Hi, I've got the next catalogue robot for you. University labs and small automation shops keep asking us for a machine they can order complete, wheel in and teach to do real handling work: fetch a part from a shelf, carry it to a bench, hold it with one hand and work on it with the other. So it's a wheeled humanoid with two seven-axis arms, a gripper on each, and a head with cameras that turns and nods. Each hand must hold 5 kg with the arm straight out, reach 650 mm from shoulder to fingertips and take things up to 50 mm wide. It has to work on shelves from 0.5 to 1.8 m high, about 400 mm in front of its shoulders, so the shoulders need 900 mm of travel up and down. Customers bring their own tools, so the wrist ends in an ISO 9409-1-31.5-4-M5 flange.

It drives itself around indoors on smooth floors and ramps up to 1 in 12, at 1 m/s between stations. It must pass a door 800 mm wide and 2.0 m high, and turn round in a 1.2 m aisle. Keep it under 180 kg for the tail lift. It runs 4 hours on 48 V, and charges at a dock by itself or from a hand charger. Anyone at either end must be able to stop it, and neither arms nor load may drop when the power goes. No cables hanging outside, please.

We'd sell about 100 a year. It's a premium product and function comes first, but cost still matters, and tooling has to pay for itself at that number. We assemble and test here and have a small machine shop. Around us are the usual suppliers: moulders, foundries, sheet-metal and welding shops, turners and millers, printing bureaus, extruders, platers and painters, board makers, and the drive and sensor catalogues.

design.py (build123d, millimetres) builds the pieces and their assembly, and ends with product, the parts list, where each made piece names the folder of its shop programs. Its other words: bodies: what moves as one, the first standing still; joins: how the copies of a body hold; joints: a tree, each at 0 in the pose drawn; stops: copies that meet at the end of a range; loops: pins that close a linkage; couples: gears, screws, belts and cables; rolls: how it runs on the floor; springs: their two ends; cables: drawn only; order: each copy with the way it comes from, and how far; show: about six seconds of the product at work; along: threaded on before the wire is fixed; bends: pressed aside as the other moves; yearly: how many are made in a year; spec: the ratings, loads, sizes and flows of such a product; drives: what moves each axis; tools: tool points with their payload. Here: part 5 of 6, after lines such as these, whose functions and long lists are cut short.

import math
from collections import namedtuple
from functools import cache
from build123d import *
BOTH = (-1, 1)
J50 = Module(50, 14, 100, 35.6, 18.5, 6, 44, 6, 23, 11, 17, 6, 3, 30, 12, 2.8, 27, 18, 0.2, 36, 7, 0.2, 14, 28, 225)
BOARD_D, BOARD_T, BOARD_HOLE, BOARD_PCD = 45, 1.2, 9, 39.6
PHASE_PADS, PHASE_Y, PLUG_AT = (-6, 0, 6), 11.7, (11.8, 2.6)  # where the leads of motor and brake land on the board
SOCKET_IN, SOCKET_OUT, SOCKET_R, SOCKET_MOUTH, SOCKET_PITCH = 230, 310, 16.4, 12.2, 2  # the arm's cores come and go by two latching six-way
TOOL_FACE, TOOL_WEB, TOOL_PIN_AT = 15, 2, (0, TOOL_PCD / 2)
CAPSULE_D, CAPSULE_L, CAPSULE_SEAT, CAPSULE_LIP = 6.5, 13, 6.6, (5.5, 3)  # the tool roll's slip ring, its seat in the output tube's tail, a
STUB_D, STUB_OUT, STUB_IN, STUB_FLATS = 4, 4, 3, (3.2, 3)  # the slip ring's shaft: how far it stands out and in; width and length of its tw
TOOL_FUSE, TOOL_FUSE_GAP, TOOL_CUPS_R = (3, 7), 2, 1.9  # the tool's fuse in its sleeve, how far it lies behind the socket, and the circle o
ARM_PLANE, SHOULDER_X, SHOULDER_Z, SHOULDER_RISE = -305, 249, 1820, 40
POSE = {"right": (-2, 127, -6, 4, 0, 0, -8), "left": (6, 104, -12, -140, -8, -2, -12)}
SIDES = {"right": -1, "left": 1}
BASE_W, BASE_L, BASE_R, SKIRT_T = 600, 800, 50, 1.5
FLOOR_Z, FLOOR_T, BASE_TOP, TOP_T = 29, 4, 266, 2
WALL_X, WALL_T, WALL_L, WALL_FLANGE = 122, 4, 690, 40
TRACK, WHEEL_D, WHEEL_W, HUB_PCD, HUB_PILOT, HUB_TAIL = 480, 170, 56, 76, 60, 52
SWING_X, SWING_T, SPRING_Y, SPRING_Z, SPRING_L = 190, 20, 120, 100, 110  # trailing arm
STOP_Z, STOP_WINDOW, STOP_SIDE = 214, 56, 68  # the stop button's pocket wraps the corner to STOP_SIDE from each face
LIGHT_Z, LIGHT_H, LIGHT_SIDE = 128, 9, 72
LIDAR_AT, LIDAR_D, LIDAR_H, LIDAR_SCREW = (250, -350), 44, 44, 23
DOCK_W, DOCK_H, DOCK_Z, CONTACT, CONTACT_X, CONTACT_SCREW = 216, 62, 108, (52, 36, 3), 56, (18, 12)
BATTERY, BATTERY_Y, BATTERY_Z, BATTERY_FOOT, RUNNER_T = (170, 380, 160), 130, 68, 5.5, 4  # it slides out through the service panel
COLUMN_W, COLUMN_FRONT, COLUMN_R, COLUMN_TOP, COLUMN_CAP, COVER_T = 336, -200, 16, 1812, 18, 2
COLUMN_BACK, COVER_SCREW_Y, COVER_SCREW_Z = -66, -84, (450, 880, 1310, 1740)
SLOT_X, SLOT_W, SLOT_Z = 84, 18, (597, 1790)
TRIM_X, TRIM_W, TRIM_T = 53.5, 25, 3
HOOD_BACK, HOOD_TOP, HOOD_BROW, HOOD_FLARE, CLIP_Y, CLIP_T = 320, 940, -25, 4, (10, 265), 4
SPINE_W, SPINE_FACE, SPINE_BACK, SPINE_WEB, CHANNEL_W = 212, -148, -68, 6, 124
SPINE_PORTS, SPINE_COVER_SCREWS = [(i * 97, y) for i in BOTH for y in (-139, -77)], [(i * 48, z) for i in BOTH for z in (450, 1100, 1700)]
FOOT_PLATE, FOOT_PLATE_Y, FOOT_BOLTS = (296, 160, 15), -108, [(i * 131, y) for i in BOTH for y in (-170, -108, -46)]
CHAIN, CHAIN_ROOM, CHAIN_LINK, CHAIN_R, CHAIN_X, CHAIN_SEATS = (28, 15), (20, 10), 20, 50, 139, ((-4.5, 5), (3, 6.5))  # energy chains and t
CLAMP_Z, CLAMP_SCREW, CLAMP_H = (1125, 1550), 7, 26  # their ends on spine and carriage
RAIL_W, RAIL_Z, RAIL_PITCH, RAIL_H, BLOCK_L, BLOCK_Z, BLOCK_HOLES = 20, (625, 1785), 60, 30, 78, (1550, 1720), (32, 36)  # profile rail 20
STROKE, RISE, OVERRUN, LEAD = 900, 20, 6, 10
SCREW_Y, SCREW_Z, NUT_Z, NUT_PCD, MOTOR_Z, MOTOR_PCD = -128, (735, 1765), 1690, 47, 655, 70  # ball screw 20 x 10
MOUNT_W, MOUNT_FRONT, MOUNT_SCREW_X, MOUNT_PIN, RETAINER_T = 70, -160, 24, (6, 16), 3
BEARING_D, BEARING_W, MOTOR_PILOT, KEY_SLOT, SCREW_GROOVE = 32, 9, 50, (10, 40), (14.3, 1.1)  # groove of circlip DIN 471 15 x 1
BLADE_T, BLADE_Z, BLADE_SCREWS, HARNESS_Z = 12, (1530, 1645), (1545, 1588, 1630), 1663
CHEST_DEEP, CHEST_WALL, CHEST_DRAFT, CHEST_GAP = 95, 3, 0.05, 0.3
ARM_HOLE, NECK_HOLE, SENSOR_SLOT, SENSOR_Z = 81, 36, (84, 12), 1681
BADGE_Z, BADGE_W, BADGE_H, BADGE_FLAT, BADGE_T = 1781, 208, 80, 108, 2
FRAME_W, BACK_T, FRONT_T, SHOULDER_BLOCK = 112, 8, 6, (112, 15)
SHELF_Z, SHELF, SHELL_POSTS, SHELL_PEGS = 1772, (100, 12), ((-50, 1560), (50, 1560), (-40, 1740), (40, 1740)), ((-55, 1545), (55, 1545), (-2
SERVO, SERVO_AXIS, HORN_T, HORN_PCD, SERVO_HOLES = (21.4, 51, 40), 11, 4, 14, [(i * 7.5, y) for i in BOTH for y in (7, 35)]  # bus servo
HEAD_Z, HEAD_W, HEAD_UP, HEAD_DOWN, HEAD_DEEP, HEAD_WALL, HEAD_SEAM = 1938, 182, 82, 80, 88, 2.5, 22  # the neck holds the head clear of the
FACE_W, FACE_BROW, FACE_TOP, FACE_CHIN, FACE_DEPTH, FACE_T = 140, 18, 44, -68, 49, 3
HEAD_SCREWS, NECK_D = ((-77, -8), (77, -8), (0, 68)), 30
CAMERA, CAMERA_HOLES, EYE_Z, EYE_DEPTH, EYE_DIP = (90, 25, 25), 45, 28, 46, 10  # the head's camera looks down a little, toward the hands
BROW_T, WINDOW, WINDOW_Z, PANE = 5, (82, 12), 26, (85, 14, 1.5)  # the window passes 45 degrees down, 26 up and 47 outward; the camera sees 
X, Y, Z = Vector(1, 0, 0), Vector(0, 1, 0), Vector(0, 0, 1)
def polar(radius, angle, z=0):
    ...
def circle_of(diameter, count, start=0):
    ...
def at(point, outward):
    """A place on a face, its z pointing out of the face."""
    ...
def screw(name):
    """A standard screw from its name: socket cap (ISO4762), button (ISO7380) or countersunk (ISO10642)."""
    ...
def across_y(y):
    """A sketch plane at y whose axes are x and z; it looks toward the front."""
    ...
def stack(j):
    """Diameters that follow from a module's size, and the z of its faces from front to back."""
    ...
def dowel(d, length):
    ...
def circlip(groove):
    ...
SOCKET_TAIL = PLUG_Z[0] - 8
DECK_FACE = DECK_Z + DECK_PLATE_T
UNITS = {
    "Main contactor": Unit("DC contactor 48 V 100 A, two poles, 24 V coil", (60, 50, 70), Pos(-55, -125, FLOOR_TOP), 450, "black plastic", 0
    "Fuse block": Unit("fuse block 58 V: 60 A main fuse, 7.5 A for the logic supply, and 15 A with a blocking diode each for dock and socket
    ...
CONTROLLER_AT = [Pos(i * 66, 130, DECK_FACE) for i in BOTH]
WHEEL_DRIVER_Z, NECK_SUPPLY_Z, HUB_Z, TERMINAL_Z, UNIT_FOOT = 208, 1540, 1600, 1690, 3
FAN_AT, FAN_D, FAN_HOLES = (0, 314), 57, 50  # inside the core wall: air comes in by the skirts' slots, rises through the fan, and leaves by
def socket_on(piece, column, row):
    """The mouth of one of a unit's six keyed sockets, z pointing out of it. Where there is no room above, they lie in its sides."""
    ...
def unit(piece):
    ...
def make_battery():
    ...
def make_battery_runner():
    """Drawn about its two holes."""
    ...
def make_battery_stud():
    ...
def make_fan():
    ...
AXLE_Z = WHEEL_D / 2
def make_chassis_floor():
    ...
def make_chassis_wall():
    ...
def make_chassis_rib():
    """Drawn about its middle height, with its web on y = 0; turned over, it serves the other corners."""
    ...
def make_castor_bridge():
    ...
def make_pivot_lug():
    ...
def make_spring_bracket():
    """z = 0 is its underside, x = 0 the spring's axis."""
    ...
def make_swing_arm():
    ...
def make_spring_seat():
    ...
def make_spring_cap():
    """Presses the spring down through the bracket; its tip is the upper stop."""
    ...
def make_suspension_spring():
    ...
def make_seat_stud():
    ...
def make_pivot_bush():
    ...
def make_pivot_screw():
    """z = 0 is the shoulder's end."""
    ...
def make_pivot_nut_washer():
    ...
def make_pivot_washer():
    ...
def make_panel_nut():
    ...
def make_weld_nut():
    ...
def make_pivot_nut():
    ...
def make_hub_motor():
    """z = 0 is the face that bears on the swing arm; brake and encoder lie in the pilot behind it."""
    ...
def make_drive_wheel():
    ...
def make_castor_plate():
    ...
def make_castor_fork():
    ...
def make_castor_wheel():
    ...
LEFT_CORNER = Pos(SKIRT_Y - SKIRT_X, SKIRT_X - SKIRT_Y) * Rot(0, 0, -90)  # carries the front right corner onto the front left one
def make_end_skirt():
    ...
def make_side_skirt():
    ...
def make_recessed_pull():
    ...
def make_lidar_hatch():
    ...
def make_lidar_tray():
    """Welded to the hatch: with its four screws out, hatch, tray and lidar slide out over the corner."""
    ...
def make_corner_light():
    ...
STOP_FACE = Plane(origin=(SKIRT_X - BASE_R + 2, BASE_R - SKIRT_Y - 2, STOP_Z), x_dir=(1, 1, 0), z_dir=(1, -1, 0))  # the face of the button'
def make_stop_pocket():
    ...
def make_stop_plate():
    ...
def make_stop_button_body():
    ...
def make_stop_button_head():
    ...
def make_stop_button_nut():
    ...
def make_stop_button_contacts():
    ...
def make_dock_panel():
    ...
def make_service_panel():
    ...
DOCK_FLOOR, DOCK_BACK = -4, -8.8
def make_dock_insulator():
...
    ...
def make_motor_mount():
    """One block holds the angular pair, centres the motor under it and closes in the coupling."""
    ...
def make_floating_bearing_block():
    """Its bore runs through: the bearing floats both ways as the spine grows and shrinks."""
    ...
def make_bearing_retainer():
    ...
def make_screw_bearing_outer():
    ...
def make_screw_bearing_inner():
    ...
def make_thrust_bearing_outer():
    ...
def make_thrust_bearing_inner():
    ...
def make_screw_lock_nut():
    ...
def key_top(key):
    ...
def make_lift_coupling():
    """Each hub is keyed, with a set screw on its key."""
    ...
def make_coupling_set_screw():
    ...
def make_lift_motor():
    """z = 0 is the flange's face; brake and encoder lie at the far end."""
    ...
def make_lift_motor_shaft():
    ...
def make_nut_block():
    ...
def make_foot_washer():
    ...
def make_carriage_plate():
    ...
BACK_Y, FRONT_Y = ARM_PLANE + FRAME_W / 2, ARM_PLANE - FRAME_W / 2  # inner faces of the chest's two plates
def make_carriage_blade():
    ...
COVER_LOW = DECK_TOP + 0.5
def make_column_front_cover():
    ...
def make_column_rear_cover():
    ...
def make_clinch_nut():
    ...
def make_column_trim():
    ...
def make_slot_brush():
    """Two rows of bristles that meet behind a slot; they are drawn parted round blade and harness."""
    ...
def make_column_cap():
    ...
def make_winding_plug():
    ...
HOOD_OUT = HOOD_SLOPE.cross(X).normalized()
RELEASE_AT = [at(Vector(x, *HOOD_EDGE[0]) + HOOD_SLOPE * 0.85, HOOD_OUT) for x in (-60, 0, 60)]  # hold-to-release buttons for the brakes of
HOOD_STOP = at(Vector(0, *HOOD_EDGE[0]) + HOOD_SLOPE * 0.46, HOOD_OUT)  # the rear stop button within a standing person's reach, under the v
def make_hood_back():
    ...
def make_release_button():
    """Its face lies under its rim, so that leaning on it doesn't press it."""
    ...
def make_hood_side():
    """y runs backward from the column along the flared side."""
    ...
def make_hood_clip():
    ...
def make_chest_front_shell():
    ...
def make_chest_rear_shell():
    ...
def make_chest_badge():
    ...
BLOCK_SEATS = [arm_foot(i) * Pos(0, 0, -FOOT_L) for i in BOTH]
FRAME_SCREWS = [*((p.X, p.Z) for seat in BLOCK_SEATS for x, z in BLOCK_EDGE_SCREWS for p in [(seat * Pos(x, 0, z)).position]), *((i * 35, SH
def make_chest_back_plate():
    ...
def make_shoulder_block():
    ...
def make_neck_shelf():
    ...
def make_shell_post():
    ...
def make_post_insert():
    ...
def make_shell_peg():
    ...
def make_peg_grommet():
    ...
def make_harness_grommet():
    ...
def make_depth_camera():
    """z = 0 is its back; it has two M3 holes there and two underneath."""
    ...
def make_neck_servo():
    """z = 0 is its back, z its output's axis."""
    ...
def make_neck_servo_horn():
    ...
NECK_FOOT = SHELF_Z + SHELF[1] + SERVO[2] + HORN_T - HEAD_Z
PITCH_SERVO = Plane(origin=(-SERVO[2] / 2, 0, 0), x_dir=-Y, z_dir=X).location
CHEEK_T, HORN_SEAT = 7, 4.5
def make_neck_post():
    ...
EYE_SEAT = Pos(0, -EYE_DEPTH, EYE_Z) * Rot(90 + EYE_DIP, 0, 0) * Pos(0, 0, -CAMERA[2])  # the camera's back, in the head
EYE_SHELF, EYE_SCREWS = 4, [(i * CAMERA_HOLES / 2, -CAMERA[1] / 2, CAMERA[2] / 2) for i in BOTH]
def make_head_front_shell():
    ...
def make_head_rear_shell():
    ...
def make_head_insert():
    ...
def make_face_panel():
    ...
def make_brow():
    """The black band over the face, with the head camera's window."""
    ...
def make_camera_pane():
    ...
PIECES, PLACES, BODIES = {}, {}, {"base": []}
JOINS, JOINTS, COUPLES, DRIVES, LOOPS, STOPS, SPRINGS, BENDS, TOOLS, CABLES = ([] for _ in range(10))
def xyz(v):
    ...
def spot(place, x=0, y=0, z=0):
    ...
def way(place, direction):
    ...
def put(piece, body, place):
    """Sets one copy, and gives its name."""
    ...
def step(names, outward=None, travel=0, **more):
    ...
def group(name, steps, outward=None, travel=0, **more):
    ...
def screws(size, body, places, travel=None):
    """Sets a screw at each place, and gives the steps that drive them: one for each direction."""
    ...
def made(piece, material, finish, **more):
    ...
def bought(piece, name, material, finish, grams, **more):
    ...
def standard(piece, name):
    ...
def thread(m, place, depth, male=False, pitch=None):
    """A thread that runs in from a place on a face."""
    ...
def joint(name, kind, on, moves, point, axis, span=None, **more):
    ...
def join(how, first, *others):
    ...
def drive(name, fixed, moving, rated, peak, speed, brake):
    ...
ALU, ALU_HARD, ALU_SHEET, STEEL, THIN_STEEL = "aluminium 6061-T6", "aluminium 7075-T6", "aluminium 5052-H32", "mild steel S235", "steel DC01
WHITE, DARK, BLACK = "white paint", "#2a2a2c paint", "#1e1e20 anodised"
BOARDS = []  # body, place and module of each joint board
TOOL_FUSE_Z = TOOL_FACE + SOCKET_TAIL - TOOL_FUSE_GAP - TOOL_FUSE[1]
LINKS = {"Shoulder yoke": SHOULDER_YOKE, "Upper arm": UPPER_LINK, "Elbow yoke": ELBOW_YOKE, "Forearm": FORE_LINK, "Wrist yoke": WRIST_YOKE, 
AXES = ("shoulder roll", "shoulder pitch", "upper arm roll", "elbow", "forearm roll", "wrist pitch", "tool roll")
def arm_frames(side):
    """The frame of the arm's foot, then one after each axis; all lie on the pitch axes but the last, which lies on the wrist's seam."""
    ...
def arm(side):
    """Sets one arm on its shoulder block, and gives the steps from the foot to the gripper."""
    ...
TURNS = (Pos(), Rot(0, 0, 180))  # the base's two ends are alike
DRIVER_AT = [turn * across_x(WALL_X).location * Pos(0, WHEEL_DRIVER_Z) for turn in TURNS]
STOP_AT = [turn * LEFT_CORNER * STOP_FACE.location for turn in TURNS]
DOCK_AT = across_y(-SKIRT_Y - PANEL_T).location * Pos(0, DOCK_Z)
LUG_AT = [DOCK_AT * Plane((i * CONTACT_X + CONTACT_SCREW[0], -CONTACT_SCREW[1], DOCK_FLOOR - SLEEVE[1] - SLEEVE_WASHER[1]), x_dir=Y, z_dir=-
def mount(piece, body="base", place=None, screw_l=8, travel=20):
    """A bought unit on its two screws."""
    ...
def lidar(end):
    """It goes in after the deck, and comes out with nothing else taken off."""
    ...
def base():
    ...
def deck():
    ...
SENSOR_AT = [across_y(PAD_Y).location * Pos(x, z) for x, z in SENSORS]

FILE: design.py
def lift_drive():
    """Ball screw, bearings and motor, built as one, set on its dowels and screwed to the spine's web from behind."""
    on_axis, low, high = lambda z: Pos(0, SCREW_Y, z), *SCREW_Z
    spindle, nut_ = put("Ball screw", "lift screw", on_axis(0)), put("Ball nut", "carriage", on_axis(NUT_Z))
    rings = [[put(f"{kind} bearing outer ring", "base", on_axis(z)), put(f"{kind} bearing inner ring", "lift screw", on_axis(z))] for kind, z in (("Thrust", low - 2 * BEARING_W), ("Thrust", low - BEARING_W), ("Screw", high))]
    fixed, floating, coupling = put("Motor mount", "base", Pos()), put("Floating bearing block", "base", Pos()), put("Lift coupling", "lift screw", on_axis(COUPLING_Z))
    motor = [put("Lift motor", "base", on_axis(MOTOR_Z)), put("Lift motor shaft", "lift screw", on_axis(MOTOR_Z))]
    keys = [put(piece, "lift screw", on_axis(0) * key_seat(key)) for piece, key in zip(("Motor key", "Screw key"), KEYS)]
    pins = [[put("Mount pin", "base", at((x, PAD_Y - MOUNT_PIN[1] / 2, z), Y)) for x, z in pair] for pair in MOUNT_PINS.values()]
    join("press", fixed, rings[0][0], rings[1][0], *pins[0]), join("press", floating, *pins[1]), join("press", spindle, *(inner for _, inner in rings))
    joint("lift", "slide", "base", "carriage", (0, SCREW_Y, NUT_Z), Z, LIFT_RANGE)
    joint("lift screw", "hinge", "base", "lift screw", (0, SCREW_Y, low), Z)
    COUPLES.append({"follows": "lift screw", "drive": "lift", "ratio": -360 / LEAD, "between": [spindle, nut_], "unit": True})
    drive("lift", *motor, 700, 1400, 150, True)  # the limit sensors stop it, and the buffers catch a crawl; on the way down the driver stops it when 150 N of the weight is missing
    return group("lift drive", [
        step([spindle, nut_]), step(put("Nut block", "carriage", Pos()), Z, 140), *screws("ISO4762 M6x20", "carriage", [on_axis(NUT_Z - 10) * at((x, y, 0), -Z) for x, y in circle_of(NUT_PCD, 4, 45)]),
        *group("fixed bearing", [step(fixed), step(pins[0], Y, 12), step(rings[0], Z, 22), step(rings[1], Z, 12), step(put("Bearing retainer", "base", on_axis(low)), Z, 5),
                                 *screws("ISO4762 M4x10", "base", [Pos(x, y, low + RETAINER_T) for x, y in RETAINER_SCREWS])], -Z, 60),
        step(put("Screw lock nut", "lift screw", on_axis(low - 2 * BEARING_W)), -Z, 65), step(keys[1], -Y, 32), step(coupling, -Z, 50),
        step(rings[2], Z, 56), step(put("Screw circlip", "lift screw", on_axis(high + BEARING_W)), Z, 46), *group("floating bearing", [step(floating), step(pins[1], Y, 12)], Z, 60),
        *group("lift motor", [step(motor), step(keys[0], -Y, 8)], -Z, 35), *screws("ISO4762 M5x20", "base", [on_axis(MOTOR_Z - 8) * at((x, y, 0), -Z) for x, y in circle_of(MOTOR_PCD, 4, 45)]),
        step([put("Coupling set screw", "lift screw", on_axis(key.z) * at((0, -key_top(key) - 6, 0), -Y)) for key in KEYS], -Y, 26)], -Y, 100)

def column():
    front, back = lambda x, y, z: at((x, y, z), -Y), lambda x, y, z: at((x, y, z), Y)
    blocks = [[put("Rail block", "carriage", Pos(i * SLOT_X, SPINE_FACE, z) * Rot(0, 90 - 90 * i, 0)) for i in BOTH] for z in BLOCK_Z]
    buffers, blades = [put("End buffer", "base", front(x, SPINE_FACE, z)) for x, z in BUFFERS], [put("Carriage blade", "carriage", Pos(i * SLOT_X, 0)) for i in BOTH]
    STOPS.extend([{"joint": "lift", "at": LIFT_RANGE[0], "between": [blocks[0][0], buffers[0]]}, {"joint": "lift", "at": LIFT_RANGE[1], "between": [blocks[1][0], buffers[1]]}])
    blade_screws = screws("ISO10642 M6x25", "carriage", [back(i * SLOT_X, BLOCK_Y, z) for i in BOTH for z in BLADE_SCREWS])
    mast = [step(put("Column spine", "base", Pos())), step(put("Column foot", "base", Pos(0, 0, DECK_FACE)), -Z, 10), *screws("ISO10642 M8x35", "base", [at((x, y, DECK_FACE), -Z) for x, y in SPINE_PORTS]),
            step([put("Profile rail", "base", Pos(i * SLOT_X, SPINE_FACE)) for i in BOTH], -Y, 10), *screws("ISO4762 M5x16", "base", [front(i * SLOT_X, SPINE_FACE - 9, z) for i in BOTH for z in RAIL_HOLES]),
            step(blocks[0], Z, 320), step(blocks[1], Z, 140), step(buffers, -Y, 12), *screws("ISO4762 M8x30", "base", [front(x, SPINE_FACE - BUFFER_L, z) for x, z in BUFFERS]),
            step([put("Limit sensor", "base", p) for p in SENSOR_AT], -Y, 90), *screws("ISO4762 M3x12", "base", [p * Pos(0, i * 8, 8) for p in SENSOR_AT for i in BOTH]),
            *lift_drive(), *screws("ISO7380 M6x20", "base", [back(x, SPINE_BACK, z) for block in MOUNT_SCREWS.values() for x, z in block]),
            *group("carriage", [step(put("Carriage plate", "carriage", Pos())), step(blades, -Y, 10), *blade_screws], -Y, 10),
            *screws("ISO10642 M5x14", "carriage", [front(x, CARRIAGE_Y + BLOCK_SINK, z) for x, z in BLOCK_SCREWS]), *screws("ISO10642 M6x25", "carriage", [front(x, CARRIAGE_Y, z) for x, z in NUT_SCREWS])]
    chains = []
    for i, *ends in zip(BOTH, *CLAMPS):
        for piece, body, clamp, y, z, length in zip(("Spine clamp", "Harness clamp"), ("base", "carriage"), ends, CHAIN_Y, CLAMP_Z, (30, 25)):
            bracket = Pos(i * CHAIN_X, y, z) * Rot(0, 0, 90 - 90 * i)
            chains += [step(put(piece, body, clamp), X * i, 10), step(put("Chain bracket", body, bracket), X * i, 10),
                       *screws(f"ISO7380 M4x{length}", body, [bracket * at((-CHAIN_ROOM[0] / 2, 0, k * CLAMP_SCREW), X) for k in BOTH])]
    rear, face = put("Column rear cover", "base", Pos()), put("Column front cover", "base", Pos())
    nuts = [[put("Clinch nut", "base", at((i * (COLUMN_W / 2 - 2 * COVER_T), COVER_SCREW_Y, z), X * -i)) for z in COVER_SCREW_Z] for i in BOTH]
    trims, brushes = ([put(piece, "base", Pos(i * x, y, z)) for i in BOTH] for piece, x, y, z in (("Column trim", TRIM_X, COLUMN_FRONT - TRIM_T / 2, COVER_LOW), ("Slot brush", SLOT_X, 0, 0)))
    hood, cheeks = put("Hood back", "base", Pos()), [put("Hood side", "base", Pos(i * COLUMN_W / 2, COLUMN_BACK) * Rot(0, 0, -i * HOOD_FLARE) * Pos(-i * COVER_T / 2, 0)) for i in BOTH]
    cap, bung = put("Column cap", "base", Pos()), put("Winding plug", "base", Pos(0, SCREW_Y, COLUMN_TOP + COLUMN_CAP))
    join("press", cap, bung), join("weld", hood, *cheeks), join("glue", face, *trims, *brushes)
    join("press", rear, *nuts[0], *nuts[1])  # clinched
    BENDS.extend([brushes[k], part] for k in (0, 1) for part in (blades[k], *blade_screws[0]["put"][3 * k:3 * k + 3]))
    return [*group("mast", mast, Z, 90), step([put("Foot washer", "base", Pos(x, y, SPINE_Z[0])) for x, y in FOOT_BOLTS], Z, 10),
            *screws("ISO4762 M8x25", "base", [Pos(x, y, SPINE_Z[0] + 1.6) for x, y in FOOT_BOLTS]), *chains,
            *group("front cover", [step(face), step(trims, -Y, 5), step(brushes, Y, 5)], -Y, 180),
            # The rear cover goes on after the front one. Off, it opens both sides of the column, with chains and grease nipples, while the chest stays on.
            *group("rear cover", [step(rear), step(nuts[0], X, 5), step(nuts[1], -X, 5)], path=[[0, 34, 0], [0, 0, 60], [0, HOOD_BACK + 100, 0]]),
            *screws("ISO7380 M5x8", "base", [back(x, COLUMN_BACK, z) for x, z in SPINE_COVER_SCREWS]),
            *screws("ISO7380 M4x8", "base", [at((i * COLUMN_W / 2, COVER_SCREW_Y, z), X * i) for i in BOTH for z in COVER_SCREW_Z]),
            step(cap, Z, 12), step(bung, Z, 10), *screws("ISO4762 M8x25", "base", [Pos(x, y, COLUMN_TOP + COLUMN_CAP - 9) for x, y in SPINE_PORTS[1::2]]),  # 1 N m only: they bear on nylon
            *group("hood", [step(hood), step(cheeks[0], -X, 5), step(cheeks[1], X, 5), step([put("Release button", "base", p) for p in RELEASE_AT], HOOD_OUT, 34),
                            step([put("Release button nut", "base", p * at((0, 0, -COVER_T), -Z)) for p in RELEASE_AT], -HOOD_OUT, 32),
                            step([put(piece, "base", HOOD_STOP) for piece in ("Stop button body", "Stop button head")], HOOD_OUT, 30),
                            step(put("Stop button nut", "base", HOOD_STOP * at((0, 0, -COVER_T), -Z)), -HOOD_OUT, 22),
                            step(put("Stop button contacts", "base", HOOD_STOP), -HOOD_OUT, 12)], path=[[0, 0, 60], [0, HOOD_BACK + 100, 0]]),
            *screws("ISO7380 M4x6", "base", [clip * at((COVER_T, 0, CLIP_EYE), X) for clip in CLIPS])]


# ---------------------------------------------------------------- neck, head and chest
for piece in ("Chest back plate", "Chest front plate", "Shoulder block", "Neck shelf"):
    made(piece, ALU, "aluminium")
for piece in ("Chest front shell", "Chest rear shell"):
    made(piece, "ABS", "white plastic")
for piece in ("Shell post", "Shell peg"):
    made(piece, "PA12", "white plastic")
for piece in ("Head front shell", "Head rear shell", "Neck post"):
    made(piece, "PA12", WHITE)
made("Chest badge", "acrylic", "#1d1d1f plastic")
made("Face panel", "acrylic", "#3a3a3c plastic")
made("Brow", "PA12", "black paint")
made("Camera pane", "acrylic", "clear")
NECK_SERVO = "serial bus servo 40 x 51 x 21, 12 V, 3 A peak, 2 N m"
bought("Neck servo", NECK_SERVO, "aluminium", "black anodised aluminium", 84, threads=[thread(3, at((x, y, 0), -Z), 6) for x, y in SERVO_HOLES])
bought("Neck servo horn", NECK_SERVO, "aluminium", "aluminium", 5, threads=[thread(2.5, Pos(x, y, SERVO[2] + HORN_T), 3.9) for x, y in circle_of(HORN_PCD, 4, 45)])
bought("Depth camera", "depth camera 90 x 25 x 25, USB 3, 5 V 3 W", "aluminium", "black", 72,
       threads=[thread(3, p, 5) for i in BOTH for p in (at((i * CAMERA_HOLES / 2, 0, 0), -Z), at((i * CAMERA_HOLES / 2, -CAMERA[1] / 2, CAMERA[2] / 2), -Y))])
bought("Harness grommet", f"rubber grommet, bore 16, hole 20, wall {BACK_T}", "rubber", "black rubber", 2)
bought("Peg grommet", f"rubber grommet, bore 7, hole 11, wall {FRONT_T}", "rubber", "black rubber", 1)
standard("Post insert", "INSERT M4x6")
standard("Head insert", "INSERT M3x4")
YAW_SERVO, HEAD = Pos(0, ARM_PLANE, SHELF_Z + SHELF[1]), Pos(0, ARM_PLANE, HEAD_Z)
EYE, CHEST_EYE = HEAD * EYE_SEAT, across_y(FRONT_Y - FRONT_T).location * Pos(0, SENSOR_Z)
HUB_AT, TERMINAL_AT = (across_y(BACK_Y).location * Pos(0, z) * Rot(0, 0, 90) for z in (HUB_Z, TERMINAL_Z))
NECK_SUPPLY_AT = across_y(BACK_Y).location * Pos(0, NECK_SUPPLY_Z)


def head():
    servos = [[put("Neck servo", case, place), put("Neck servo horn", output, place)] for case, output, place in (("carriage", "neck", YAW_SERVO), ("neck", "head", HEAD * PITCH_SERVO))]
    horn_screws = lambda body, place: screws("ISO4762 M2.5x8", body, [place * Pos(x, y, SERVO[2] + HORN_T + HORN_SEAT) for x, y in circle_of(HORN_PCD, 4, 45)])
    face, window, brow = put("Head front shell", "head", HEAD), put("Face panel", "head", HEAD * across_y(-FACE_DEPTH).location), put("Brow", "head", HEAD)
    inserts = [put("Head insert", "head", HEAD * at((x, HEAD_SEAM + 1.9, z), Y)) for x, z in HEAD_SCREWS]
    pane = put("Camera pane", "head", HEAD * across_y(-FACE_DEPTH).location * Pos(0, WINDOW_Z))
    join("glue", face, window, brow), join("glue", brow, pane), join("press", face, *inserts)  # the inserts are melted in by their knurls
    joint("head yaw", "hinge", "carriage", "neck", HEAD.position, Z, (-80, 80))
    joint("head pitch", "hinge", "neck", "head", HEAD.position, X, (-25, 15))  # lower, the chin would meet the chest
    for name, parts in zip(("head yaw", "head pitch"), servos):
        drive(name, *parts, 2, 3.4, 18, False)  # the speed is the controller's limit, for the camera's sake
    return [step(servos[0], Z, 10), *screws("ISO4762 M3x16", "carriage", [YAW_SERVO * at((x, y, -SHELF[1]), -Z) for x, y in SERVO_HOLES]),
            step(put("Neck post", "neck", HEAD), Z, 10), *horn_screws("neck", YAW_SERVO),
            step(servos[1], X, 10), *screws("ISO4762 M3x12", "neck", [HEAD * PITCH_SERVO * at((x, y, -CHEEK_T), -Z) for x, y in SERVO_HOLES]),
            step(put("Head rear shell", "head", HEAD), Y, 70), *horn_screws("head", HEAD * PITCH_SERVO),
            step(put("Depth camera", "head", EYE), way(EYE, Z), 30), *screws("ISO4762 M3x8", "head", [EYE * at(p, -Y) * Pos(0, 0, EYE_SHELF) for p in EYE_SCREWS]),
            *group("face", [step(face), step(inserts, Y, 6), step(window, -Y, 40), *group("brow", [step(brow), step(pane, Y, 5)], -Y, 40)], -Y, 110),
            *screws("ISO4762 M3x10", "head", [HEAD * at((x, HEAD_SEAM + 6.1, z), Y) for x, z in HEAD_SCREWS])]


def chest():
    front, back, skin = lambda x, y, z: at((x, y, z), -Y), lambda x, y, z: at((x, y, z), Y), CHEST_DEEP - CHEST_WALL
    rear, face = put("Chest rear shell", "carriage", Pos(0, ARM_PLANE) * TURNS[1]), put("Chest front shell", "carriage", Pos(0, ARM_PLANE))
    posts, pegs = [put("Shell post", "carriage", front(x, ARM_PLANE + skin, z)) for x, z in SHELL_POSTS], [put("Shell peg", "carriage", back(x, ARM_PLANE - skin, z)) for x, z in SHELL_PEGS]
    inserts, grommets = [put("Post insert", "carriage", front(x, BACK_Y + BACK_T, z)) for x, z in SHELL_POSTS], [put("Peg grommet", "carriage", back(x, FRONT_Y - FRONT_T, z)) for x, z in SHELL_PEGS]
    badge = put("Chest badge", "carriage", across_y(ARM_PLANE - CHEST_DEEP).location * Pos(0, BADGE_Z))
    join("glue", rear, *posts), join("glue", face, badge, *pegs)
    for post, insert in zip(posts, inserts):
        join("press", post, insert)  # melted in by its knurl
    frame = [step(put("Chest back plate", "carriage", Pos())), step([put("Harness grommet", "carriage", front(i * SLOT_X, BACK_Y + BACK_T, HARNESS_Z)) for i in BOTH], Y, 14),
             step([*(put("Shoulder block", "carriage", seat) for seat in BLOCK_SEATS), put("Neck shelf", "carriage", Pos(0, ARM_PLANE, SHELF_Z))], -Y, 10),
             *screws("ISO4762 M6x20", "carriage", [back(x, BACK_Y + BACK_T, z) for x, z in FRAME_SCREWS]), *head(),
             *mount("USB hub", "carriage", HUB_AT, 10), *mount("Chest terminal block", "carriage", TERMINAL_AT, 10), *mount("Neck supply", "carriage", NECK_SUPPLY_AT, 10),
             *(s for side in SIDES for s in arm(side))]
    plate = [step(put("Chest front plate", "carriage", Pos())), step(put("Depth camera", "carriage", CHEST_EYE), -Y, 10),
             *screws("ISO4762 M3x10", "carriage", [back(i * CAMERA_HOLES / 2, FRONT_Y, SENSOR_Z) for i in BOTH]), step(grommets, -Y, 12)]
    return [*group("chest back", [step(rear), step(posts, -Y, 10), step(inserts, -Y, 8)], -Y, 40), *group("upper body", frame, -Y, 300),
            *screws("ISO4762 M6x25", "carriage", [front(i * SLOT_X, BACK_Y, z) for i in BOTH for z in BLADE_SCREWS]), *screws("ISO4762 M4x16", "carriage", [front(x, BACK_Y, z) for x, z in SHELL_POSTS]),
            *group("chest plate", plate, -Y, 20), *screws("ISO4762 M6x16", "carriage", [front(x, FRONT_Y - FRONT_T, z) for x, z in FRAME_SCREWS]),
            *group("chest front", [step(face), step(pegs, Y, 10), step(badge, -Y, 5)], -Y, 100)]


ORDER = [*base(), *deck(), *lidar(0), *lidar(1), *column(), *chest()]


# ================================================================ cables
# A sheathed cable holds both leads of its load. Plugs and cable ties are left undrawn
BEND = 3.3  # radius of a cable's corners, in diameters
BOW, BOW_R = 42, 19  # each wheel's lead hangs in a free bow beside the chassis wall, which takes the swing arm's travel
RED, GREY, BLUE = "#b3261e rubber", "grey rubber", "#2456a6 rubber"


def on(body, *points):
    return [(body, Vector(p)) for p in points]


def cable(d, finish, *runs):
    """A cable along straight runs with rounded corners; a bare point lies on the base, and a station may give its corner's radius."""
    stations = [s for run in runs for s in (run if isinstance(run, list) else on("base", run))]
    ways = [(b[1] - a[1]).normalized() for a, b in zip(stations, stations[1:])]
    through = [[stations[0][0], xyz(stations[0][1]), xyz(ways[0])]]
    for (body, point, *radius), a, b in zip(stations[1:], ways, ways[1:]):
        back = (radius[0] if radius else BEND * d) * math.tan(math.radians(a.get_angle(b)) / 2)
        through += [[body, xyz(point - a * back), xyz(a)], [body, xyz(point + b * back), xyz(b)]][back < 0.2:]
    CABLES.append({"d": d, "finish": finish, "through": [*through, [stations[-1][0], xyz(stations[-1][1]), xyz(ways[-1])]]})


def twin(d, *runs):
    """A red and a black lead side by side."""
    stations = [s for run in runs for s in (run if isinstance(run, list) else on("base", run))]
    ends = {0: (stations[1][1] - stations[0][1]).normalized(), len(stations) - 1: (stations[-1][1] - stations[-2][1]).normalized()}
    for finish, shift in ((RED, Vector(1, 1, 1) * 0.4 * d), ("black rubber", Vector(1, 1, 1) * -0.4 * d)):
        cable(d, finish, [(body, p + shift - ends.get(k, Vector()) * shift.dot(ends.get(k, Vector()))) for k, (body, p) in enumerate(stations)])


def plug(piece, column, row, level=None, reach=22, place=None, body="base"):
    """From a socket straight out, up to a level or by reach."""
    mouth = (place or UNITS[piece].place) * socket_on(piece, column, row)
    return on(body, mouth.position, spot(mouth, z=level - mouth.position.Z if level else reach))


def patch(d, finish, level, start, end, *between):
    """From one socket to another, running at a level; start and end are (piece, column, row) or, with a place, a pair of both."""
    ends = [plug(*e[0], level, place=e[1]) if len(e) == 2 else plug(*e, level) for e in (start, end)]
    cable(d, finish, ends[0], *between, ends[1][::-1])


def through_deck(x, low, high, y=DECK_WAYS[0][1]):
    return on("base", (x, y, low), (x, y, high))


def chain_bend(x):
    return [("base", Vector(x, y, CHAIN_BEND_Z - CHAIN_R), CHAIN_R - 0.5) for y in CHAIN_Y]


def lift_loop(side, seat, z):
    """Up the column's side, down through the spine's clamp and the energy chain, up through the carriage's clamp and out through the slot."""
    x, rise, over = side * (CHAIN_X + CHAIN_SEATS[seat][0]), side * (SPINE_W / 2 + 6 + 7 * seat), CLAMP_Z[0] + 60 + 10 * seat
    return [*on("base", (rise, -30, 470), (rise, CHAIN_Y[0] - CHAIN_R, 470), (rise, CHAIN_Y[0] - CHAIN_R, over), (x, CHAIN_Y[0], over)), *chain_bend(x),
            *on("carriage", (x, CHAIN_Y[1], CLAMP_Z[1] + 40), (x, -169, z), (side * SLOT_X, -169, z), (side * SLOT_X, BACK_Y - 36, z))]


for x in (-CHAIN_X, CHAIN_X):  # the links of each energy chain hang between its brackets; they are drawn as one hose of the chain's thickness
    cable(CHAIN[1], "black plastic", (x, CHAIN_Y[0], CLAMP_Z[0] + CHAIN_END), chain_bend(x), on("carriage", (x, CHAIN_Y[1], CLAMP_Z[1] + CHAIN_END)))
BATTERY_PLUG = Vector(30, BATTERY_Y + BATTERY[1] / 2 + 12, BATTERY_Z + 120)
twin(6, BATTERY_PLUG, BATTERY_PLUG + Y * 30, BATTERY_PLUG + Vector(71, 30), (101, -200, BATTERY_PLUG.Z), plug("Fuse block", 1, 1, BATTERY_PLUG.Z)[::-1])
cable(6, RED, spot(DOCK_AT, z=DOCK_FLOOR - 26), (0, -346, DOCK_Z), (0, -346, 155), plug("Fuse block", 0, -1, 155)[::-1])
twin(6, plug("Fuse block", -1, 1, 140), plug("Main contactor", 1, -1, 140)[::-1])
twin(6, plug("Main contactor", 0, -1, 165), plug("Drive fuse block", 0, 1, 165)[::-1])
cable(6, RED, plug("Drive fuse block", -1, 1, 240), through_deck(-70, 240, 400), plug("Lift driver", 0, 1, 400)[::-1])
twin(4, plug("Drive fuse block", 0, -1, 190), (0, -215, 190), plug("Arm supply", 0, -1, reach=21)[::-1])
cable(3, "yellow rubber", plug("Safety relay", -1, 1, 247), through_deck(-88, 247, 412), plug("Lift driver", -1, 1, 412)[::-1])
cable(3, "yellow rubber", plug("Safety relay", 0, -1, 252), through_deck(-98, 252, 406), plug("Arm controller", -1, -1, 406, place=CONTROLLER_AT[0])[::-1])
patch(3, "yellow rubber", 385, (("Arm controller", 1, 1), CONTROLLER_AT[0]), (("Arm controller", -1, 1), CONTROLLER_AT[1]))
cable(6, RED, plug("Fuse block", 0, 1, 238), through_deck(70, 238, 400), plug("Logic supply", 0, 1, 400)[::-1])
cable(4, RED, plug("Logic supply", 1, 1, 388), through_deck(96, 388, 250), plug("Base controller", 1, 1, 250)[::-1])
cable(4, BLUE, plug("Base controller", 0, 1, 260), through_deck(44, 260, 415), plug("Ethernet switch", -1, -1, 415)[::-1])
patch(4, GREY, 110, ("Base controller", -1, -1), ("Safety relay", 1, -1))
patch(3, GREY, 130, ("Safety relay", 0, 1), ("Main contactor", -1, -1))
patch(4, RED, 425, ("Logic supply", -1, 1), ("Computer", 1, -1))
patch(4, RED, 390, ("Logic supply", 1, -1), ("Ethernet switch", 1, -1), (122, 120, 390))
patch(4, BLUE, 420, ("Ethernet switch", -1, 1), ("Computer", 1, 1))
twin(1.4, (5, FAN_AT[1] - 30, DECK_FACE + 12), (5, FAN_AT[1] - 39, DECK_FACE + 12), (5, FAN_AT[1] - 39, 430), plug("Computer", 0, 1, 430)[::-1])
cable(4, GREY, spot(BUTTON_SEAT, z=-30), spot(BUTTON_SEAT, z=-45), (158, -350, 380), (158, -10, 380), (110, 12, 380), plug("Logic supply", 0, -1, 380)[::-1])  # two cores for the contact, two for the lamp
cable(6, "black rubber", (36, SCREW_Y, MOTOR_Z - 130), (36, SCREW_Y, 432), (36, -175, 432), (-122, -175, 432), (-122, -30, 432), plug("Lift driver", -1, -1, 432)[::-1])
cable(4, GREY, plug("Lift driver", 1, 1, 395), plug("Arm controller", 1, -1, 395, place=CONTROLLER_AT[0])[::-1])
RELEASE_Z = 384  # the brake supply's leads run under the deck cover
patch(3, RED, RELEASE_Z, ("Logic supply", -1, -1), ("Brake supply", -1, 1), (70, 50, RELEASE_Z))
patch(3, "yellow rubber", RELEASE_Z - 6, ("Brake supply", 0, 1), (("Arm controller", 1, -1), CONTROLLER_AT[1]))
for k, (i, place) in enumerate(zip((1, -1), DRIVER_AT)):
    level = RELEASE_Z - 10 + 16 * k
    cable(3, "yellow rubber", plug("Brake supply", k - 1, -1, level), (200, 40, level), through_deck(i * 81, level, 268, DECK_WAYS[0][1] + 6), plug("Wheel driver", i, 1, 268, place=place)[::-1])
cable(4, "yellow rubber", plug("Brake supply", 1, 1, RELEASE_Z), (128, 162, RELEASE_Z), (128, 162, 520), spot(RELEASE_AT[2], z=-55), spot(RELEASE_AT[2], z=-30))
jumper = lambda a, b: (spot(place, z=z) + X * x for place, x, z in ((b, -5, -30), (b, -5, -45), (a, 5, -45), (a, 5, -30)))
cable(3, "yellow rubber", *jumper(*RELEASE_AT[1:]))  # of the four cores, a feed and three returns, three go on to the second button and two to the last
twin(1.4, *jumper(*RELEASE_AT[:2]))
cable(3, "yellow rubber", spot(HOOD_STOP, z=-47), spot(HOOD_STOP, z=-62), through_deck(-44, 600, 258),
      plug("Safety relay", 1, 1, 258, place=UNITS["Safety relay"].place * Pos(-3.7, 0))[::-1])  # it shares the low rear button's plug, in series with it
for k, place in enumerate(SENSOR_AT):
    x, z = -56 + 6 * k, 418 - 6 * k
    cable(3, GREY, spot(place, -7, 0, 4), (x, PAD_Y - 4, place.position.Z), (x, PAD_Y - 4, z), (x, -165, z), (-113, -165, z), (-113, -30, z), plug("Lift driver", k, -1, z)[::-1])
for end, turn in enumerate(TURNS):  # stop buttons, lidars, corner lights, charging contacts and wheels
    i, along = 1 - 2 * end, lambda x, z: on("base", (x, 270, z), (x, -160, z)) if end else []
    cable(4, "yellow rubber", spot(STOP_AT[end], z=-47), spot(turn, -170, -270, STOP_Z), along(100, STOP_Z), plug("Safety relay", -i, -i, STOP_Z)[::-1])
    cable(4, BLUE, spot(turn, *LIDAR_AT, BASE_TOP - 38), spot(turn, *LIDAR_AT, 150), spot(turn, 205, -315, 150), spot(turn, 165, -270, 203), along(-100, 203), plug("Base controller", i, -i, 203)[::-1])
    for k, corner in enumerate((Pos(), LEFT_CORNER)):
        back, x = turn * corner * Pos(0, 0, LIGHT_Z - STOP_Z) * STOP_FACE.location, i * (1 - 2 * k) * 104
        twin(1.4, spot(back, z=BASE_R - SKIRT_T - 4 - 2 * math.sqrt(2)), back.position, (x, -i * (WALL_L / 2 + 8), LIGHT_Z), on("base", (x, -170, LIGHT_Z))[:end], plug("Base controller", 0, -i, LIGHT_Z)[::-1])
    lug = LUG_AT[i > 0] * Pos(RING_TERMINAL_F + RING_TERMINAL_H, 0, RING_TERMINAL_BARREL / 2)
    cable(4, (RED, "black rubber")[end], lug.position, (lug.position.X, lug.position.Y, 176), plug("Fuse block", i, -1, 176)[::-1])
    cable(6, RED, plug("Drive fuse block", 1, i, 230 - 8 * end), (i * 30, -200, 230 - 8 * end), (i * 30, -110, 276), plug("Wheel driver", -i, 1, 276, place=DRIVER_AT[end])[::-1])
    cable(4, GREY, plug("Base controller", i, 1, 286), (i * 90, -60, 286), (i * 90, 0, 286), plug("Wheel driver", 0, 1, 286, place=DRIVER_AT[end])[::-1])
    swing, motor_x = f"{('left', 'right')[end]} swing arm", SWING_X + SWING_T / 2 - HUB_TAIL
    bow = [(body, Vector(i * (motor_x - BOW_R), y, z), BOW_R - 0.5) for body, y, z in (("base", -BOW, AXLE_Z + BOW), (swing, -BOW, AXLE_Z), (swing, 0, AXLE_Z))]
    cable(4.5, "black rubber", [(*station, BOW_R) for station in plug("Wheel driver", 0, -1, reach=14, place=DRIVER_AT[end])], bow, on(swing, (i * motor_x, 0, AXLE_Z)))

# The arm's loose cores, in the order of a socket's pins: diameter, colour, and place in the bundle. Two of 0.5 mm2 in PTFE for each pole, and the CAN pair.
# A lead is threaded with bare crimp contacts, which then click into their plugs. It is plugged while the next module is still outside its bore; its spare turn stows in the link.
CORES = ((1.4, RED, (-0.7, 0.7)), (1.4, RED, (-0.7, -0.7)), (0.9, "yellow rubber", (0, 1.6)), (0.9, BLUE, (0, -1.6)), (1.4, "black rubber", (0.7, 0.7)), (1.4, "black rubber", (0.7, -0.7)))
# y and z of the bundle's corners in each link
ARM_WAYS = (((0, 74), (52, 47), (68, 22)), ((-39, 0), (-37, 46), (-20, 62)), ((0, 88), (48, 58), (64, 26)), ((-38, 0), (-35, 39), (-20, 50)), ((0, 63), (42, 40), (54, 23)), ((-36, 0), (-34, 34), (-20, 38)))
CORE_Z, SPARE_Z, SPARE_R = BOARD_T + 1, BOARD_T + 6.8, 13
TOOL_LEAD, TOOL_CORES, TOOL_ARCH = 0.8, (0, 2, 3, 5), (4.5, BOARD_T + 4)  # the slip ring's leads, the pins that they take, and reach and height of their arch over the board
TOOL_SPARE_R, TOOL_SPARE_TURNS, TOOL_SPARE_Z = 3.2, 3, (-49, -13)  # their spare length lies coiled in the tube, so that socket and fuse are soldered outside the flange


def socket_pins(board, angle, *reaches):
    """For each core its mouth in a board's socket, and points straight ahead of it."""
    body, place, _ = board
    return [on(body, *(spot(place * Rot(0, 0, angle), SOCKET_MOUTH - r, (2.5 - k) * SOCKET_PITCH, CORE_Z) for r in (0, *reaches))) for k in range(len(CORES))]


def bundle(first, middle, last, used=range(len(CORES))):
    """Cores that run together along middle; first and last give each core's own points before and after it."""
    points, frames, side = [p for _, p in middle], [], X + Y + Z
    for k, point in enumerate(points):
        ahead = sum(((b - a).normalized() for a, b in zip(points[max(k - 1, 0):k + 1], points[max(k, 1):k + 2])), Vector()).normalized()
        side = (side - ahead * side.dot(ahead)).normalized()
        frames.append((side, ahead.cross(side)))
    for k in used:
        d, finish, (u, v) = CORES[k]
        cable(d, finish, first[k], [(body, p + a * u + b * v) for (body, p), (a, b) in zip(middle, frames)], last[k][::-1])


def tool_leads(board, hand, seam):
    """One lead for each pole and the CAN pair: from the board's socket to the slip ring's shaft, and from its case to the tool's socket, the plus lead by way of the fuse. None crosses the joint."""
    wrist, facing, s = board[0], board[1] * Rot(0, 0, SOCKET_OUT), stack(J50)
    (reach, top), (low, high), count = TOOL_ARCH, TOOL_SPARE_Z, 6 * TOOL_SPARE_TURNS
    packed, face, cups = TOOL_LEAD / math.sqrt(2), s.rings + CAPSULE_L, TOOL_FACE + SOCKET_TAIL
    spare = [(r, 60 * m, low + (high - low) * m / count) for m, r in enumerate((packed, TOOL_CUPS_R, *[TOOL_SPARE_R] * (count - 2), TOOL_CUPS_R))]
    for n, k in enumerate(TOOL_CORES):
        finish, root = CORES[k][1], polar(packed, 135 - 90 * n)
        arch = ((reach, (2.5 - k) * SOCKET_PITCH / 2, top), root + Z * top, root + Z * (s.board - s.rings + STUB_OUT))
        cable(TOOL_LEAD, finish, socket_pins(board, SOCKET_OUT, 2)[k], on(wrist, *(spot(facing, *p) for p in arch)))
        in_tube = lambda *points: on(hand, *(spot(seam, *polar(r, 90 * n + angle, z)) for r, angle, z in points))
        cable(TOOL_LEAD, finish, in_tube((packed, 0, face), *spare, (TOOL_CUPS_R, 0, cups if n else TOOL_FUSE_Z)))
        if not n:
            cable(TOOL_LEAD, finish, in_tube((TOOL_CUPS_R, 0, cups - TOOL_FUSE_GAP), (TOOL_CUPS_R, 0, cups)))

for side, boards in zip(SIDES, (BOARDS[:len(AXES)], BOARDS[len(AXES):])):  # arms
    i, frames = SIDES[side], arm_frames(side)
    controller, terminal = CONTROLLER_AT[i > 0], lambda column, reach: plug("Chest terminal block", column, -i, reach=reach, place=TERMINAL_AT, body="carriage")
    feed = plug("Arm supply", i, -1)[0]
    cable(6.5, RED, [feed], through_deck(feed[1].X, feed[1].Z, 445), plug("Arm controller", 0, -1, 445, place=controller)[::-1])
    cable(4, BLUE, plug("Ethernet switch", 0, i, 440 + 4 * i), plug("Arm controller", 0, 1, 440 + 4 * i, place=controller)[::-1])
    cable(6.5, "black rubber", plug("Arm controller", i, 1, 470, place=controller), lift_loop(i, 1, HARNESS_Z + 3), terminal(-1, 22)[::-1])
    over = lambda board, *points: on(board[0], *(spot(board[1], *p) for p in points))
    down = lambda board: over(board, (0, 0, CORE_Z), (0, 0, stack(board[2]).board))
    bundle([[]] * len(CORES), [*terminal(1, 21), *on("carriage", spot(BLOCK_SEATS[i > 0], z=-82)), *over(boards[0], (0, 0, 14))], socket_pins(boards[0], SOCKET_IN, 6))
    for k, (piece, link) in enumerate(LINKS.items()):
        place, start, end = frames[k + 1] * Rot(0, 180 * (link.end > 0), 0), boards[k], boards[k + 1]
        corners_ = [Vector(0, y, z) for y, z in ARM_WAYS[k]]
        if link.end > 0:  # the spare turn lies over the next board
            arrival = over(end, *(polar(SPARE_R, a, SPARE_Z) for a in range(140, 420, 54)))
        else:  # the spare turn lies behind the cap
            corners_[1:1] = [corners_[0] + Plane.XZ.from_local_coords(polar(link.pitch.d / 2 - 9, a)) for a in range(180, 420, 45)]
            arrival = over(end, (-9, 7, BOARD_T + 5))
        bundle(socket_pins(start, SOCKET_OUT, 3), [*down(start), *on(f"{side} {piece.lower()}", *(spot(place, *p) for p in corners_)), *arrival], socket_pins(end, SOCKET_IN, 5))
    tool_leads(boards[-1], f"{side} hand", frames[7])

for body, place, j in BOARDS:  # each board's own leads: three phases of 0.5 mm2, and the brake
    lead = lambda d, finish, *points: cable(d, finish, on(body, *(spot(place, *p) for p in points)))
    s, top = stack(j), BOARD_T + 4.7
    past = s.lead_r + 1.2
    coil = (min(past, s.stator_d / 2 - 2), s.board - s.iron_back + j.coil)
    for k, finish in enumerate((RED, "yellow rubber", BLUE)):
        x, y = PHASE_PADS[k], 1.4 * (k - 1)
        lead(1.4, finish, (x, PHASE_Y, BOARD_T), (x, PHASE_Y, top), (past, y, top), (past, y, -12), (coil[0], y, coil[1]))
    for k, finish in enumerate((RED, "black rubber")):
        y = PLUG_AT[1] - 0.5 + k
        lead(0.6, finish, (PLUG_AT[0] + 2.6, y, 2.8), (PLUG_AT[0] + 3.6, y, 2.8), (s.lead_r - 0.2, 0.7 * k - 0.35, 2.8), (s.lead_r - 0.2, 0.7 * k - 0.35, -4), (j.brake_d / 2, 0.7 * k - 0.35, -7))

usb = lambda column, row, reach=22: plug("USB hub", column, row, reach=reach, place=HUB_AT, body="carriage")
in_head = lambda body, *points: on(body, *(spot(HEAD, *p) for p in points))
NECK_WAY = NECK_FOOT + HORN_SEAT + 9
cable(5, BLUE, plug("Computer", 0, -1, 470), (100, 60, 470), lift_loop(1, 0, HARNESS_Z - 4), usb(1, -1)[::-1])
cable(4, BLUE, usb(1, 1, 40), on("carriage", *(spot(CHEST_EYE, x, y, CAMERA[2] / 2) for x, y in ((-62, -50), (-62, 0), (-CAMERA[0] / 2, 0)))))
cable(4, BLUE, usb(0, 1), on("carriage", (-44, -338, HUB_Z), (-2.5, -338, 1740)), in_head("carriage", (-2.5, -33, NECK_WAY)), in_head("neck", (-2.5, 3, NECK_WAY), (-2.5, 3, -44), (-2.5, -30, -44)),
      in_head("head", (-60, -32, -30)), on("head", *(spot(EYE, x, 0, CAMERA[2] / 2) for x in (-60, -CAMERA[0] / 2))))
cable(3, GREY, usb(0, -1), on("carriage", (44, -338, HUB_Z), (12, -338, 1740), spot(YAW_SERVO, 12, -33, 10), spot(YAW_SERVO, 4, -SERVO_AXIS, 10)))
neck_supply = lambda column, reach: plug("Neck supply", column, 1, reach=reach, place=NECK_SUPPLY_AT, body="carriage")
cable(4, RED, plug("Chest terminal block", 0, 1, reach=33, place=TERMINAL_AT, body="carriage"), on("carriage", (-52, -300, TERMINAL_Z), (-52, -300, NECK_SUPPLY_Z + 8)), neck_supply(-1, 27)[::-1])
cable(4, RED, neck_supply(1, 58), on("carriage", (19, -338, 1740), spot(YAW_SERVO, 17, -33, 18), spot(YAW_SERVO, 4, -SERVO_AXIS, 18)))
bundle([[]] * len(CORES), [*on("carriage", spot(YAW_SERVO, 3, -SERVO_AXIS, 26), spot(YAW_SERVO, 3, -28, 26)), *in_head("carriage", (3, -28, NECK_WAY)),  # supply, data and return, from servo to servo
                           *in_head("neck", (3, 0, NECK_WAY), (3, 0, SERVO_AXIS - SERVO[1]))], [[]] * len(CORES), (0, 2, 4))


def arms_at(grip, *angles):
    return {**{f"{side} gripper": grip for side in SIDES},
            **{f"{side} {axis}": (POSE[side][k] - angle) * sign if k % 2 else angle * sign - POSE[side][k] for side, sign in SIDES.items() for k, (axis, angle) in enumerate(zip(AXES, angles))}}


AT_BOX = (-34, 108, 110, -85, 0, 63, 46)
SHOW = [{"move": {"roll": 400, "lift": -200, "head yaw": 35, "head pitch": 0, **arms_at(0, 4, 107, 105, -105, 20, 25, 0)}, "seconds": 2},
        {"move": {"lift": -520, "head yaw": 0, "head pitch": 14, **arms_at(0, *AT_BOX)}, "seconds": 2},
        {"move": {"lift": -520, **arms_at(10, *AT_BOX)}, "seconds": 1.3},
        {"move": {"lift": -300, "head yaw": -20, "head pitch": 4, **arms_at(10, -10, 100, 115, -110, 50, 35, 110)}, "seconds": 1.6}]


def copies(piece, shape):
    return [place * shape for place in PLACES[piece]]


if __name__ == "__main__":
    assembly = Compound(children=[
        *copies("Chassis floor", make_chassis_floor()),  # Chassis floor
        *copies("Castor bridge", make_castor_bridge()),  # Castor bridge
        *copies("Pivot lug", make_pivot_lug()),  # Pivot lug
        *copies("Battery runner", make_battery_runner()),  # Battery runner
        *copies("Chassis wall", make_chassis_wall()),  # Chassis wall
        *copies("Spring bracket", make_spring_bracket()),  # Spring bracket
        *copies("Chassis rib", make_chassis_rib()),  # Chassis rib
        *copies("Weld nut", make_weld_nut()),  # Weld nut
        *copies("Castor plate", make_castor_plate()),  # Castor plate
        *copies("Castor fork", make_castor_fork()),  # Castor fork
        *copies("Castor wheel", make_castor_wheel()),  # Castor wheel
        *copies("Button screw M8x10", screw("ISO7380 M8x10")),  # Button screw M8x10
        *copies("Wheel driver", unit("Wheel driver")),  # Wheel driver
        *copies("Cap screw M4x8", screw("ISO4762 M4x8")),  # Cap screw M4x8
        *copies("Swing arm", make_swing_arm()),  # Swing arm
        *copies("Hub motor", make_hub_motor()),  # Hub motor
        *copies("Drive wheel", make_drive_wheel()),  # Drive wheel
        *copies("Pivot bush", make_pivot_bush()),  # Pivot bush
        *copies("Spring seat", make_spring_seat()),  # Spring seat
        *copies("Suspension spring", make_suspension_spring()),  # Suspension spring
        *copies("Spring cap", make_spring_cap()),  # Spring cap
        *copies("Seat stud", make_seat_stud()),  # Seat stud
        *copies("Cap screw M6x30", screw("ISO4762 M6x30")),  # Cap screw M6x30
        *copies("Pivot washer", make_pivot_washer()),  # Pivot washer
        *copies("Pivot screw", make_pivot_screw()),  # Pivot screw
        *copies("Pivot nut washer", make_pivot_nut_washer()),  # Pivot nut washer
        *copies("Pivot nut", make_pivot_nut()),  # Pivot nut
        *copies("Main contactor", unit("Main contactor")),  # Main contactor
        *copies("Fuse block", unit("Fuse block")),  # Fuse block
        *copies("Drive fuse block", unit("Drive fuse block")),  # Drive fuse block
        *copies("Safety relay", unit("Safety relay")),  # Safety relay
        *copies("Base controller", unit("Base controller")),  # Base controller
        *copies("Battery stud", make_battery_stud()),  # Battery stud
        *copies("Cap screw M4x12", screw("ISO4762 M4x12")),  # Cap screw M4x12
        *copies("End skirt", make_end_skirt()),  # End skirt
        *copies("Stop pocket", make_stop_pocket()),  # Stop pocket
        *copies("Stop plate", make_stop_plate()),  # Stop plate
        *copies("Pocket insert", make_head_insert()),  # Pocket insert
        *copies("Corner light", make_corner_light()),  # Corner light
        *copies("Dock panel", make_dock_panel()),  # Dock panel
        *copies("Panel nut", make_panel_nut()),  # Panel nut
        *copies("Stop button body", make_stop_button_body()),  # Stop button body
        *copies("Stop button head", make_stop_button_head()),  # Stop button head
        *copies("Stop button nut", make_stop_button_nut()),  # Stop button nut
        *copies("Stop button contacts", make_stop_button_contacts()),  # Stop button contacts
        *copies("Button screw M4x6", screw("ISO7380 M4x6")),  # Button screw M4x6
        *copies("Dock insulator", make_dock_insulator()),  # Dock insulator
        *copies("Charge contact", make_charge_contact()),  # Charge contact
        *copies("Button screw M4x16", screw("ISO7380 M4x16")),  # Button screw M4x16
        *copies("Contact nut", make_contact_nut()),  # Contact nut
        *copies("Contact sleeve", make_contact_sleeve()),  # Contact sleeve
        *copies("Contact washer", make_contact_washer()),  # Contact washer
        *copies("Contact spring washer", make_contact_spring_washer()),  # Contact spring washer
        *copies("Ring terminal", make_ring_terminal_terminal()),  # Ring terminal
        *copies("Ring terminal sleeve", make_ring_terminal_sleeve()),  # Ring terminal sleeve
        *copies("Charge socket", make_charge_socket()),  # Charge socket
        *copies("Charge socket nut", make_charge_socket_nut()),  # Charge socket nut
        *copies("Button screw M3x6", screw("ISO7380 M3x6")),  # Button screw M3x6
        *copies("Lidar hatch", make_lidar_hatch()),  # Lidar hatch
        *copies("Lidar tray", make_lidar_tray()),  # Lidar tray
        *copies("Service panel", make_service_panel()),  # Service panel
        *copies("Battery", make_battery()),  # Battery
        *copies("Cap screw M4x10", screw("ISO4762 M4x10")),  # Cap screw M4x10
        *copies("Side skirt", make_side_skirt()),  # Side skirt
        *copies("Recessed pull", make_recessed_pull()),  # Recessed pull
        *copies("Base top", make_base_top()),  # Base top
        *copies("Core wall", make_core_wall()),  # Core wall
        *copies("Lidar", make_lidar()),  # Lidar
        *copies("Button screw M3x8", screw("ISO7380 M3x8")),  # Button screw M3x8
        *copies("Deck plate", make_deck_plate()),  # Deck plate
        *copies("Edge guard", make_edge_guard()),  # Edge guard
        *copies("Arm supply", unit("Arm supply")),  # Arm supply
        *copies("Cap screw M8x22", screw("ISO4762 M8x22")),  # Cap screw M8x22
        *copies("Lift driver", unit("Lift driver")),  # Lift driver
        *copies("Logic supply", unit("Logic supply")),  # Logic supply
        *copies("Brake supply", unit("Brake supply")),  # Brake supply
        *copies("Computer", unit("Computer")),  # Computer
        *copies("Ethernet switch", unit("Ethernet switch")),  # Ethernet switch
        *copies("Arm controller", unit("Arm controller")),  # Arm controller
        *copies("Fan", make_fan()),  # Fan
        *copies("Cap screw M4x35", screw("ISO4762 M4x35")),  # Cap screw M4x35
        *copies("Deck post", make_deck_post()),  # Deck post
        *copies("Deck cover", make_deck_cover()),  # Deck cover
        *copies("Deck rim", make_deck_rim()),  # Deck rim
        *copies("Power button body", make_power_button_body()),  # Power button body
        *copies("Power button lens", make_power_button_lens()),  # Power button lens
        *copies("Power button nut", make_power_button_nut()),  # Power button nut
        *copies("Hood clip", make_hood_clip()),  # Hood clip
        *copies("Button screw M5x12", screw("ISO7380 M5x12")),  # Button screw M5x12
        *copies("Rail block", make_rail_block()),  # Rail block
        *copies("End buffer", make_end_buffer()),  # End buffer
        *copies("Carriage blade", make_carriage_blade()),  # Carriage blade
        *copies("Countersunk screw M6x25", screw("ISO10642 M6x25")),  # Countersunk screw M6x25
        *copies("Column spine", make_column_spine()),  # Column spine
        *copies("Column foot", make_column_foot()),  # Column foot
        *copies("Countersunk screw M8x35", screw("ISO10642 M8x35")),  # Countersunk screw M8x35
        *copies("Profile rail", make_profile_rail()),  # Profile rail
        *copies("Cap screw M5x16", screw("ISO4762 M5x16")),  # Cap screw M5x16
        *copies("Cap screw M8x30", screw("ISO4762 M8x30")),  # Cap screw M8x30
        *copies("Limit sensor", make_limit_sensor()),  # Limit sensor
        *copies("Cap screw M3x12", screw("ISO4762 M3x12")),  # Cap screw M3x12
        *copies("Ball screw", make_ball_screw()),  # Ball screw
        *copies("Ball nut", make_ball_nut()),  # Ball nut
        *copies("Thrust bearing outer ring", make_thrust_bearing_outer()),  # Thrust bearing outer ring
        *copies("Thrust bearing inner ring", make_thrust_bearing_inner()),  # Thrust bearing inner ring
        *copies("Screw bearing outer ring", make_screw_bearing_outer()),  # Screw bearing outer ring
        *copies("Screw bearing inner ring", make_screw_bearing_inner()),  # Screw bearing inner ring
        *copies("Lift coupling", make_lift_coupling()),  # Lift coupling
        *copies("Lift motor", make_lift_motor()),  # Lift motor
        *copies("Lift motor shaft", make_lift_motor_shaft()),  # Lift motor shaft
        *copies("Nut block", make_nut_block()),  # Nut block
        *copies("Cap screw M6x20", screw("ISO4762 M6x20")),  # Cap screw M6x20
        *copies("Bearing retainer", make_bearing_retainer()),  # Bearing retainer
        *copies("Screw lock nut", make_screw_lock_nut()),  # Screw lock nut
        *copies("Floating bearing block", make_floating_bearing_block()),  # Floating bearing block
        *copies("Motor mount", make_motor_mount()),  # Motor mount
        *copies("Cap screw M5x20", screw("ISO4762 M5x20")),  # Cap screw M5x20
        *copies("Coupling set screw", make_coupling_set_screw()),  # Coupling set screw
        *copies("Motor key", parallel_key(KEYS[0])),  # Motor key
        *copies("Screw key", parallel_key(KEYS[1])),  # Screw key
        *copies("Screw circlip", circlip(SCREW_GROOVE[0])),  # Screw circlip
        *copies("Mount pin", dowel(*MOUNT_PIN)),  # Mount pin
        *copies("Button screw M6x20", screw("ISO7380 M6x20")),  # Button screw M6x20
        *copies("Carriage plate", make_carriage_plate()),  # Carriage plate
        *copies("Countersunk screw M5x14", screw("ISO10642 M5x14")),  # Countersunk screw M5x14
        *copies("Harness clamp", make_harness_clamp()),  # Harness clamp
        *copies("Spine clamp", make_spine_clamp()),  # Spine clamp
        *copies("Chain bracket", make_chain_bracket()),  # Chain bracket
        *copies("Button screw M4x30", screw("ISO7380 M4x30")),  # Button screw M4x30
        *copies("Button screw M4x25", screw("ISO7380 M4x25")),  # Button screw M4x25
        *copies("Column rear cover", make_column_rear_cover()),  # Column rear cover
        *copies("Column front cover", make_column_front_cover()),  # Column front cover
        *copies("Clinch nut", make_clinch_nut()),  # Clinch nut
        *copies("Column trim", make_column_trim()),  # Column trim
        *copies("Slot brush", make_slot_brush()),  # Slot brush
        *copies("Hood back", make_hood_back()),  # Hood back
        *copies("Hood side", make_hood_side()),  # Hood side
        *copies("Foot washer", make_foot_washer()),  # Foot washer
        *copies("Cap screw M8x25", screw("ISO4762 M8x25")),  # Cap screw M8x25
        *copies("Button screw M5x8", screw("ISO7380 M5x8")),  # Button screw M5x8
        *copies("Button screw M4x8", screw("ISO7380 M4x8")),  # Button screw M4x8
        *copies("Column cap", make_column_cap()),  # Column cap
        *copies("Winding plug", make_winding_plug()),  # Winding plug
        *copies("Release button", make_release_button()),  # Release button
        *copies("Release button nut", make_power_button_nut()),  # Release button nut
        *copies("Chest rear shell", make_chest_rear_shell()),  # Chest rear shell
        *copies("Chest front shell", make_chest_front_shell()),  # Chest front shell
        *copies("Shell post", make_shell_post()),  # Shell post
        *copies("Shell peg", make_shell_peg()),  # Shell peg
        *copies("Post insert", make_post_insert()),  # Post insert
        *copies("Peg grommet", make_peg_grommet()),  # Peg grommet
        *copies("Chest badge", make_chest_badge()),  # Chest badge
        *copies("Chest back plate", make_chest_back_plate()),  # Chest back plate
        *copies("Harness grommet", make_harness_grommet()),  # Harness grommet
        *copies("Shoulder block", make_shoulder_block()),  # Shoulder block
        *copies("Neck shelf", make_neck_shelf()),  # Neck shelf
        *copies("Neck servo", make_neck_servo()),  # Neck servo
        *copies("Neck servo horn", make_neck_servo_horn()),  # Neck servo horn
        *copies("Head front shell", make_head_front_shell()),  # Head front shell
        *copies("Face panel", make_face_panel()),  # Face panel
        *copies("Brow", make_brow()),  # Brow
        *copies("Camera pane", make_camera_pane()),  # Camera pane
        *copies("Head insert", make_head_insert()),  # Head insert
        *copies("Cap screw M3x16", screw("ISO4762 M3x16")),  # Cap screw M3x16
        *copies("Neck post", make_neck_post()),  # Neck post
        *copies("Cap screw M2.5x8", screw("ISO4762 M2.5x8")),  # Cap screw M2.5x8
        *copies("Head rear shell", make_head_rear_shell()),  # Head rear shell
        *copies("Depth camera", make_depth_camera()),  # Depth camera
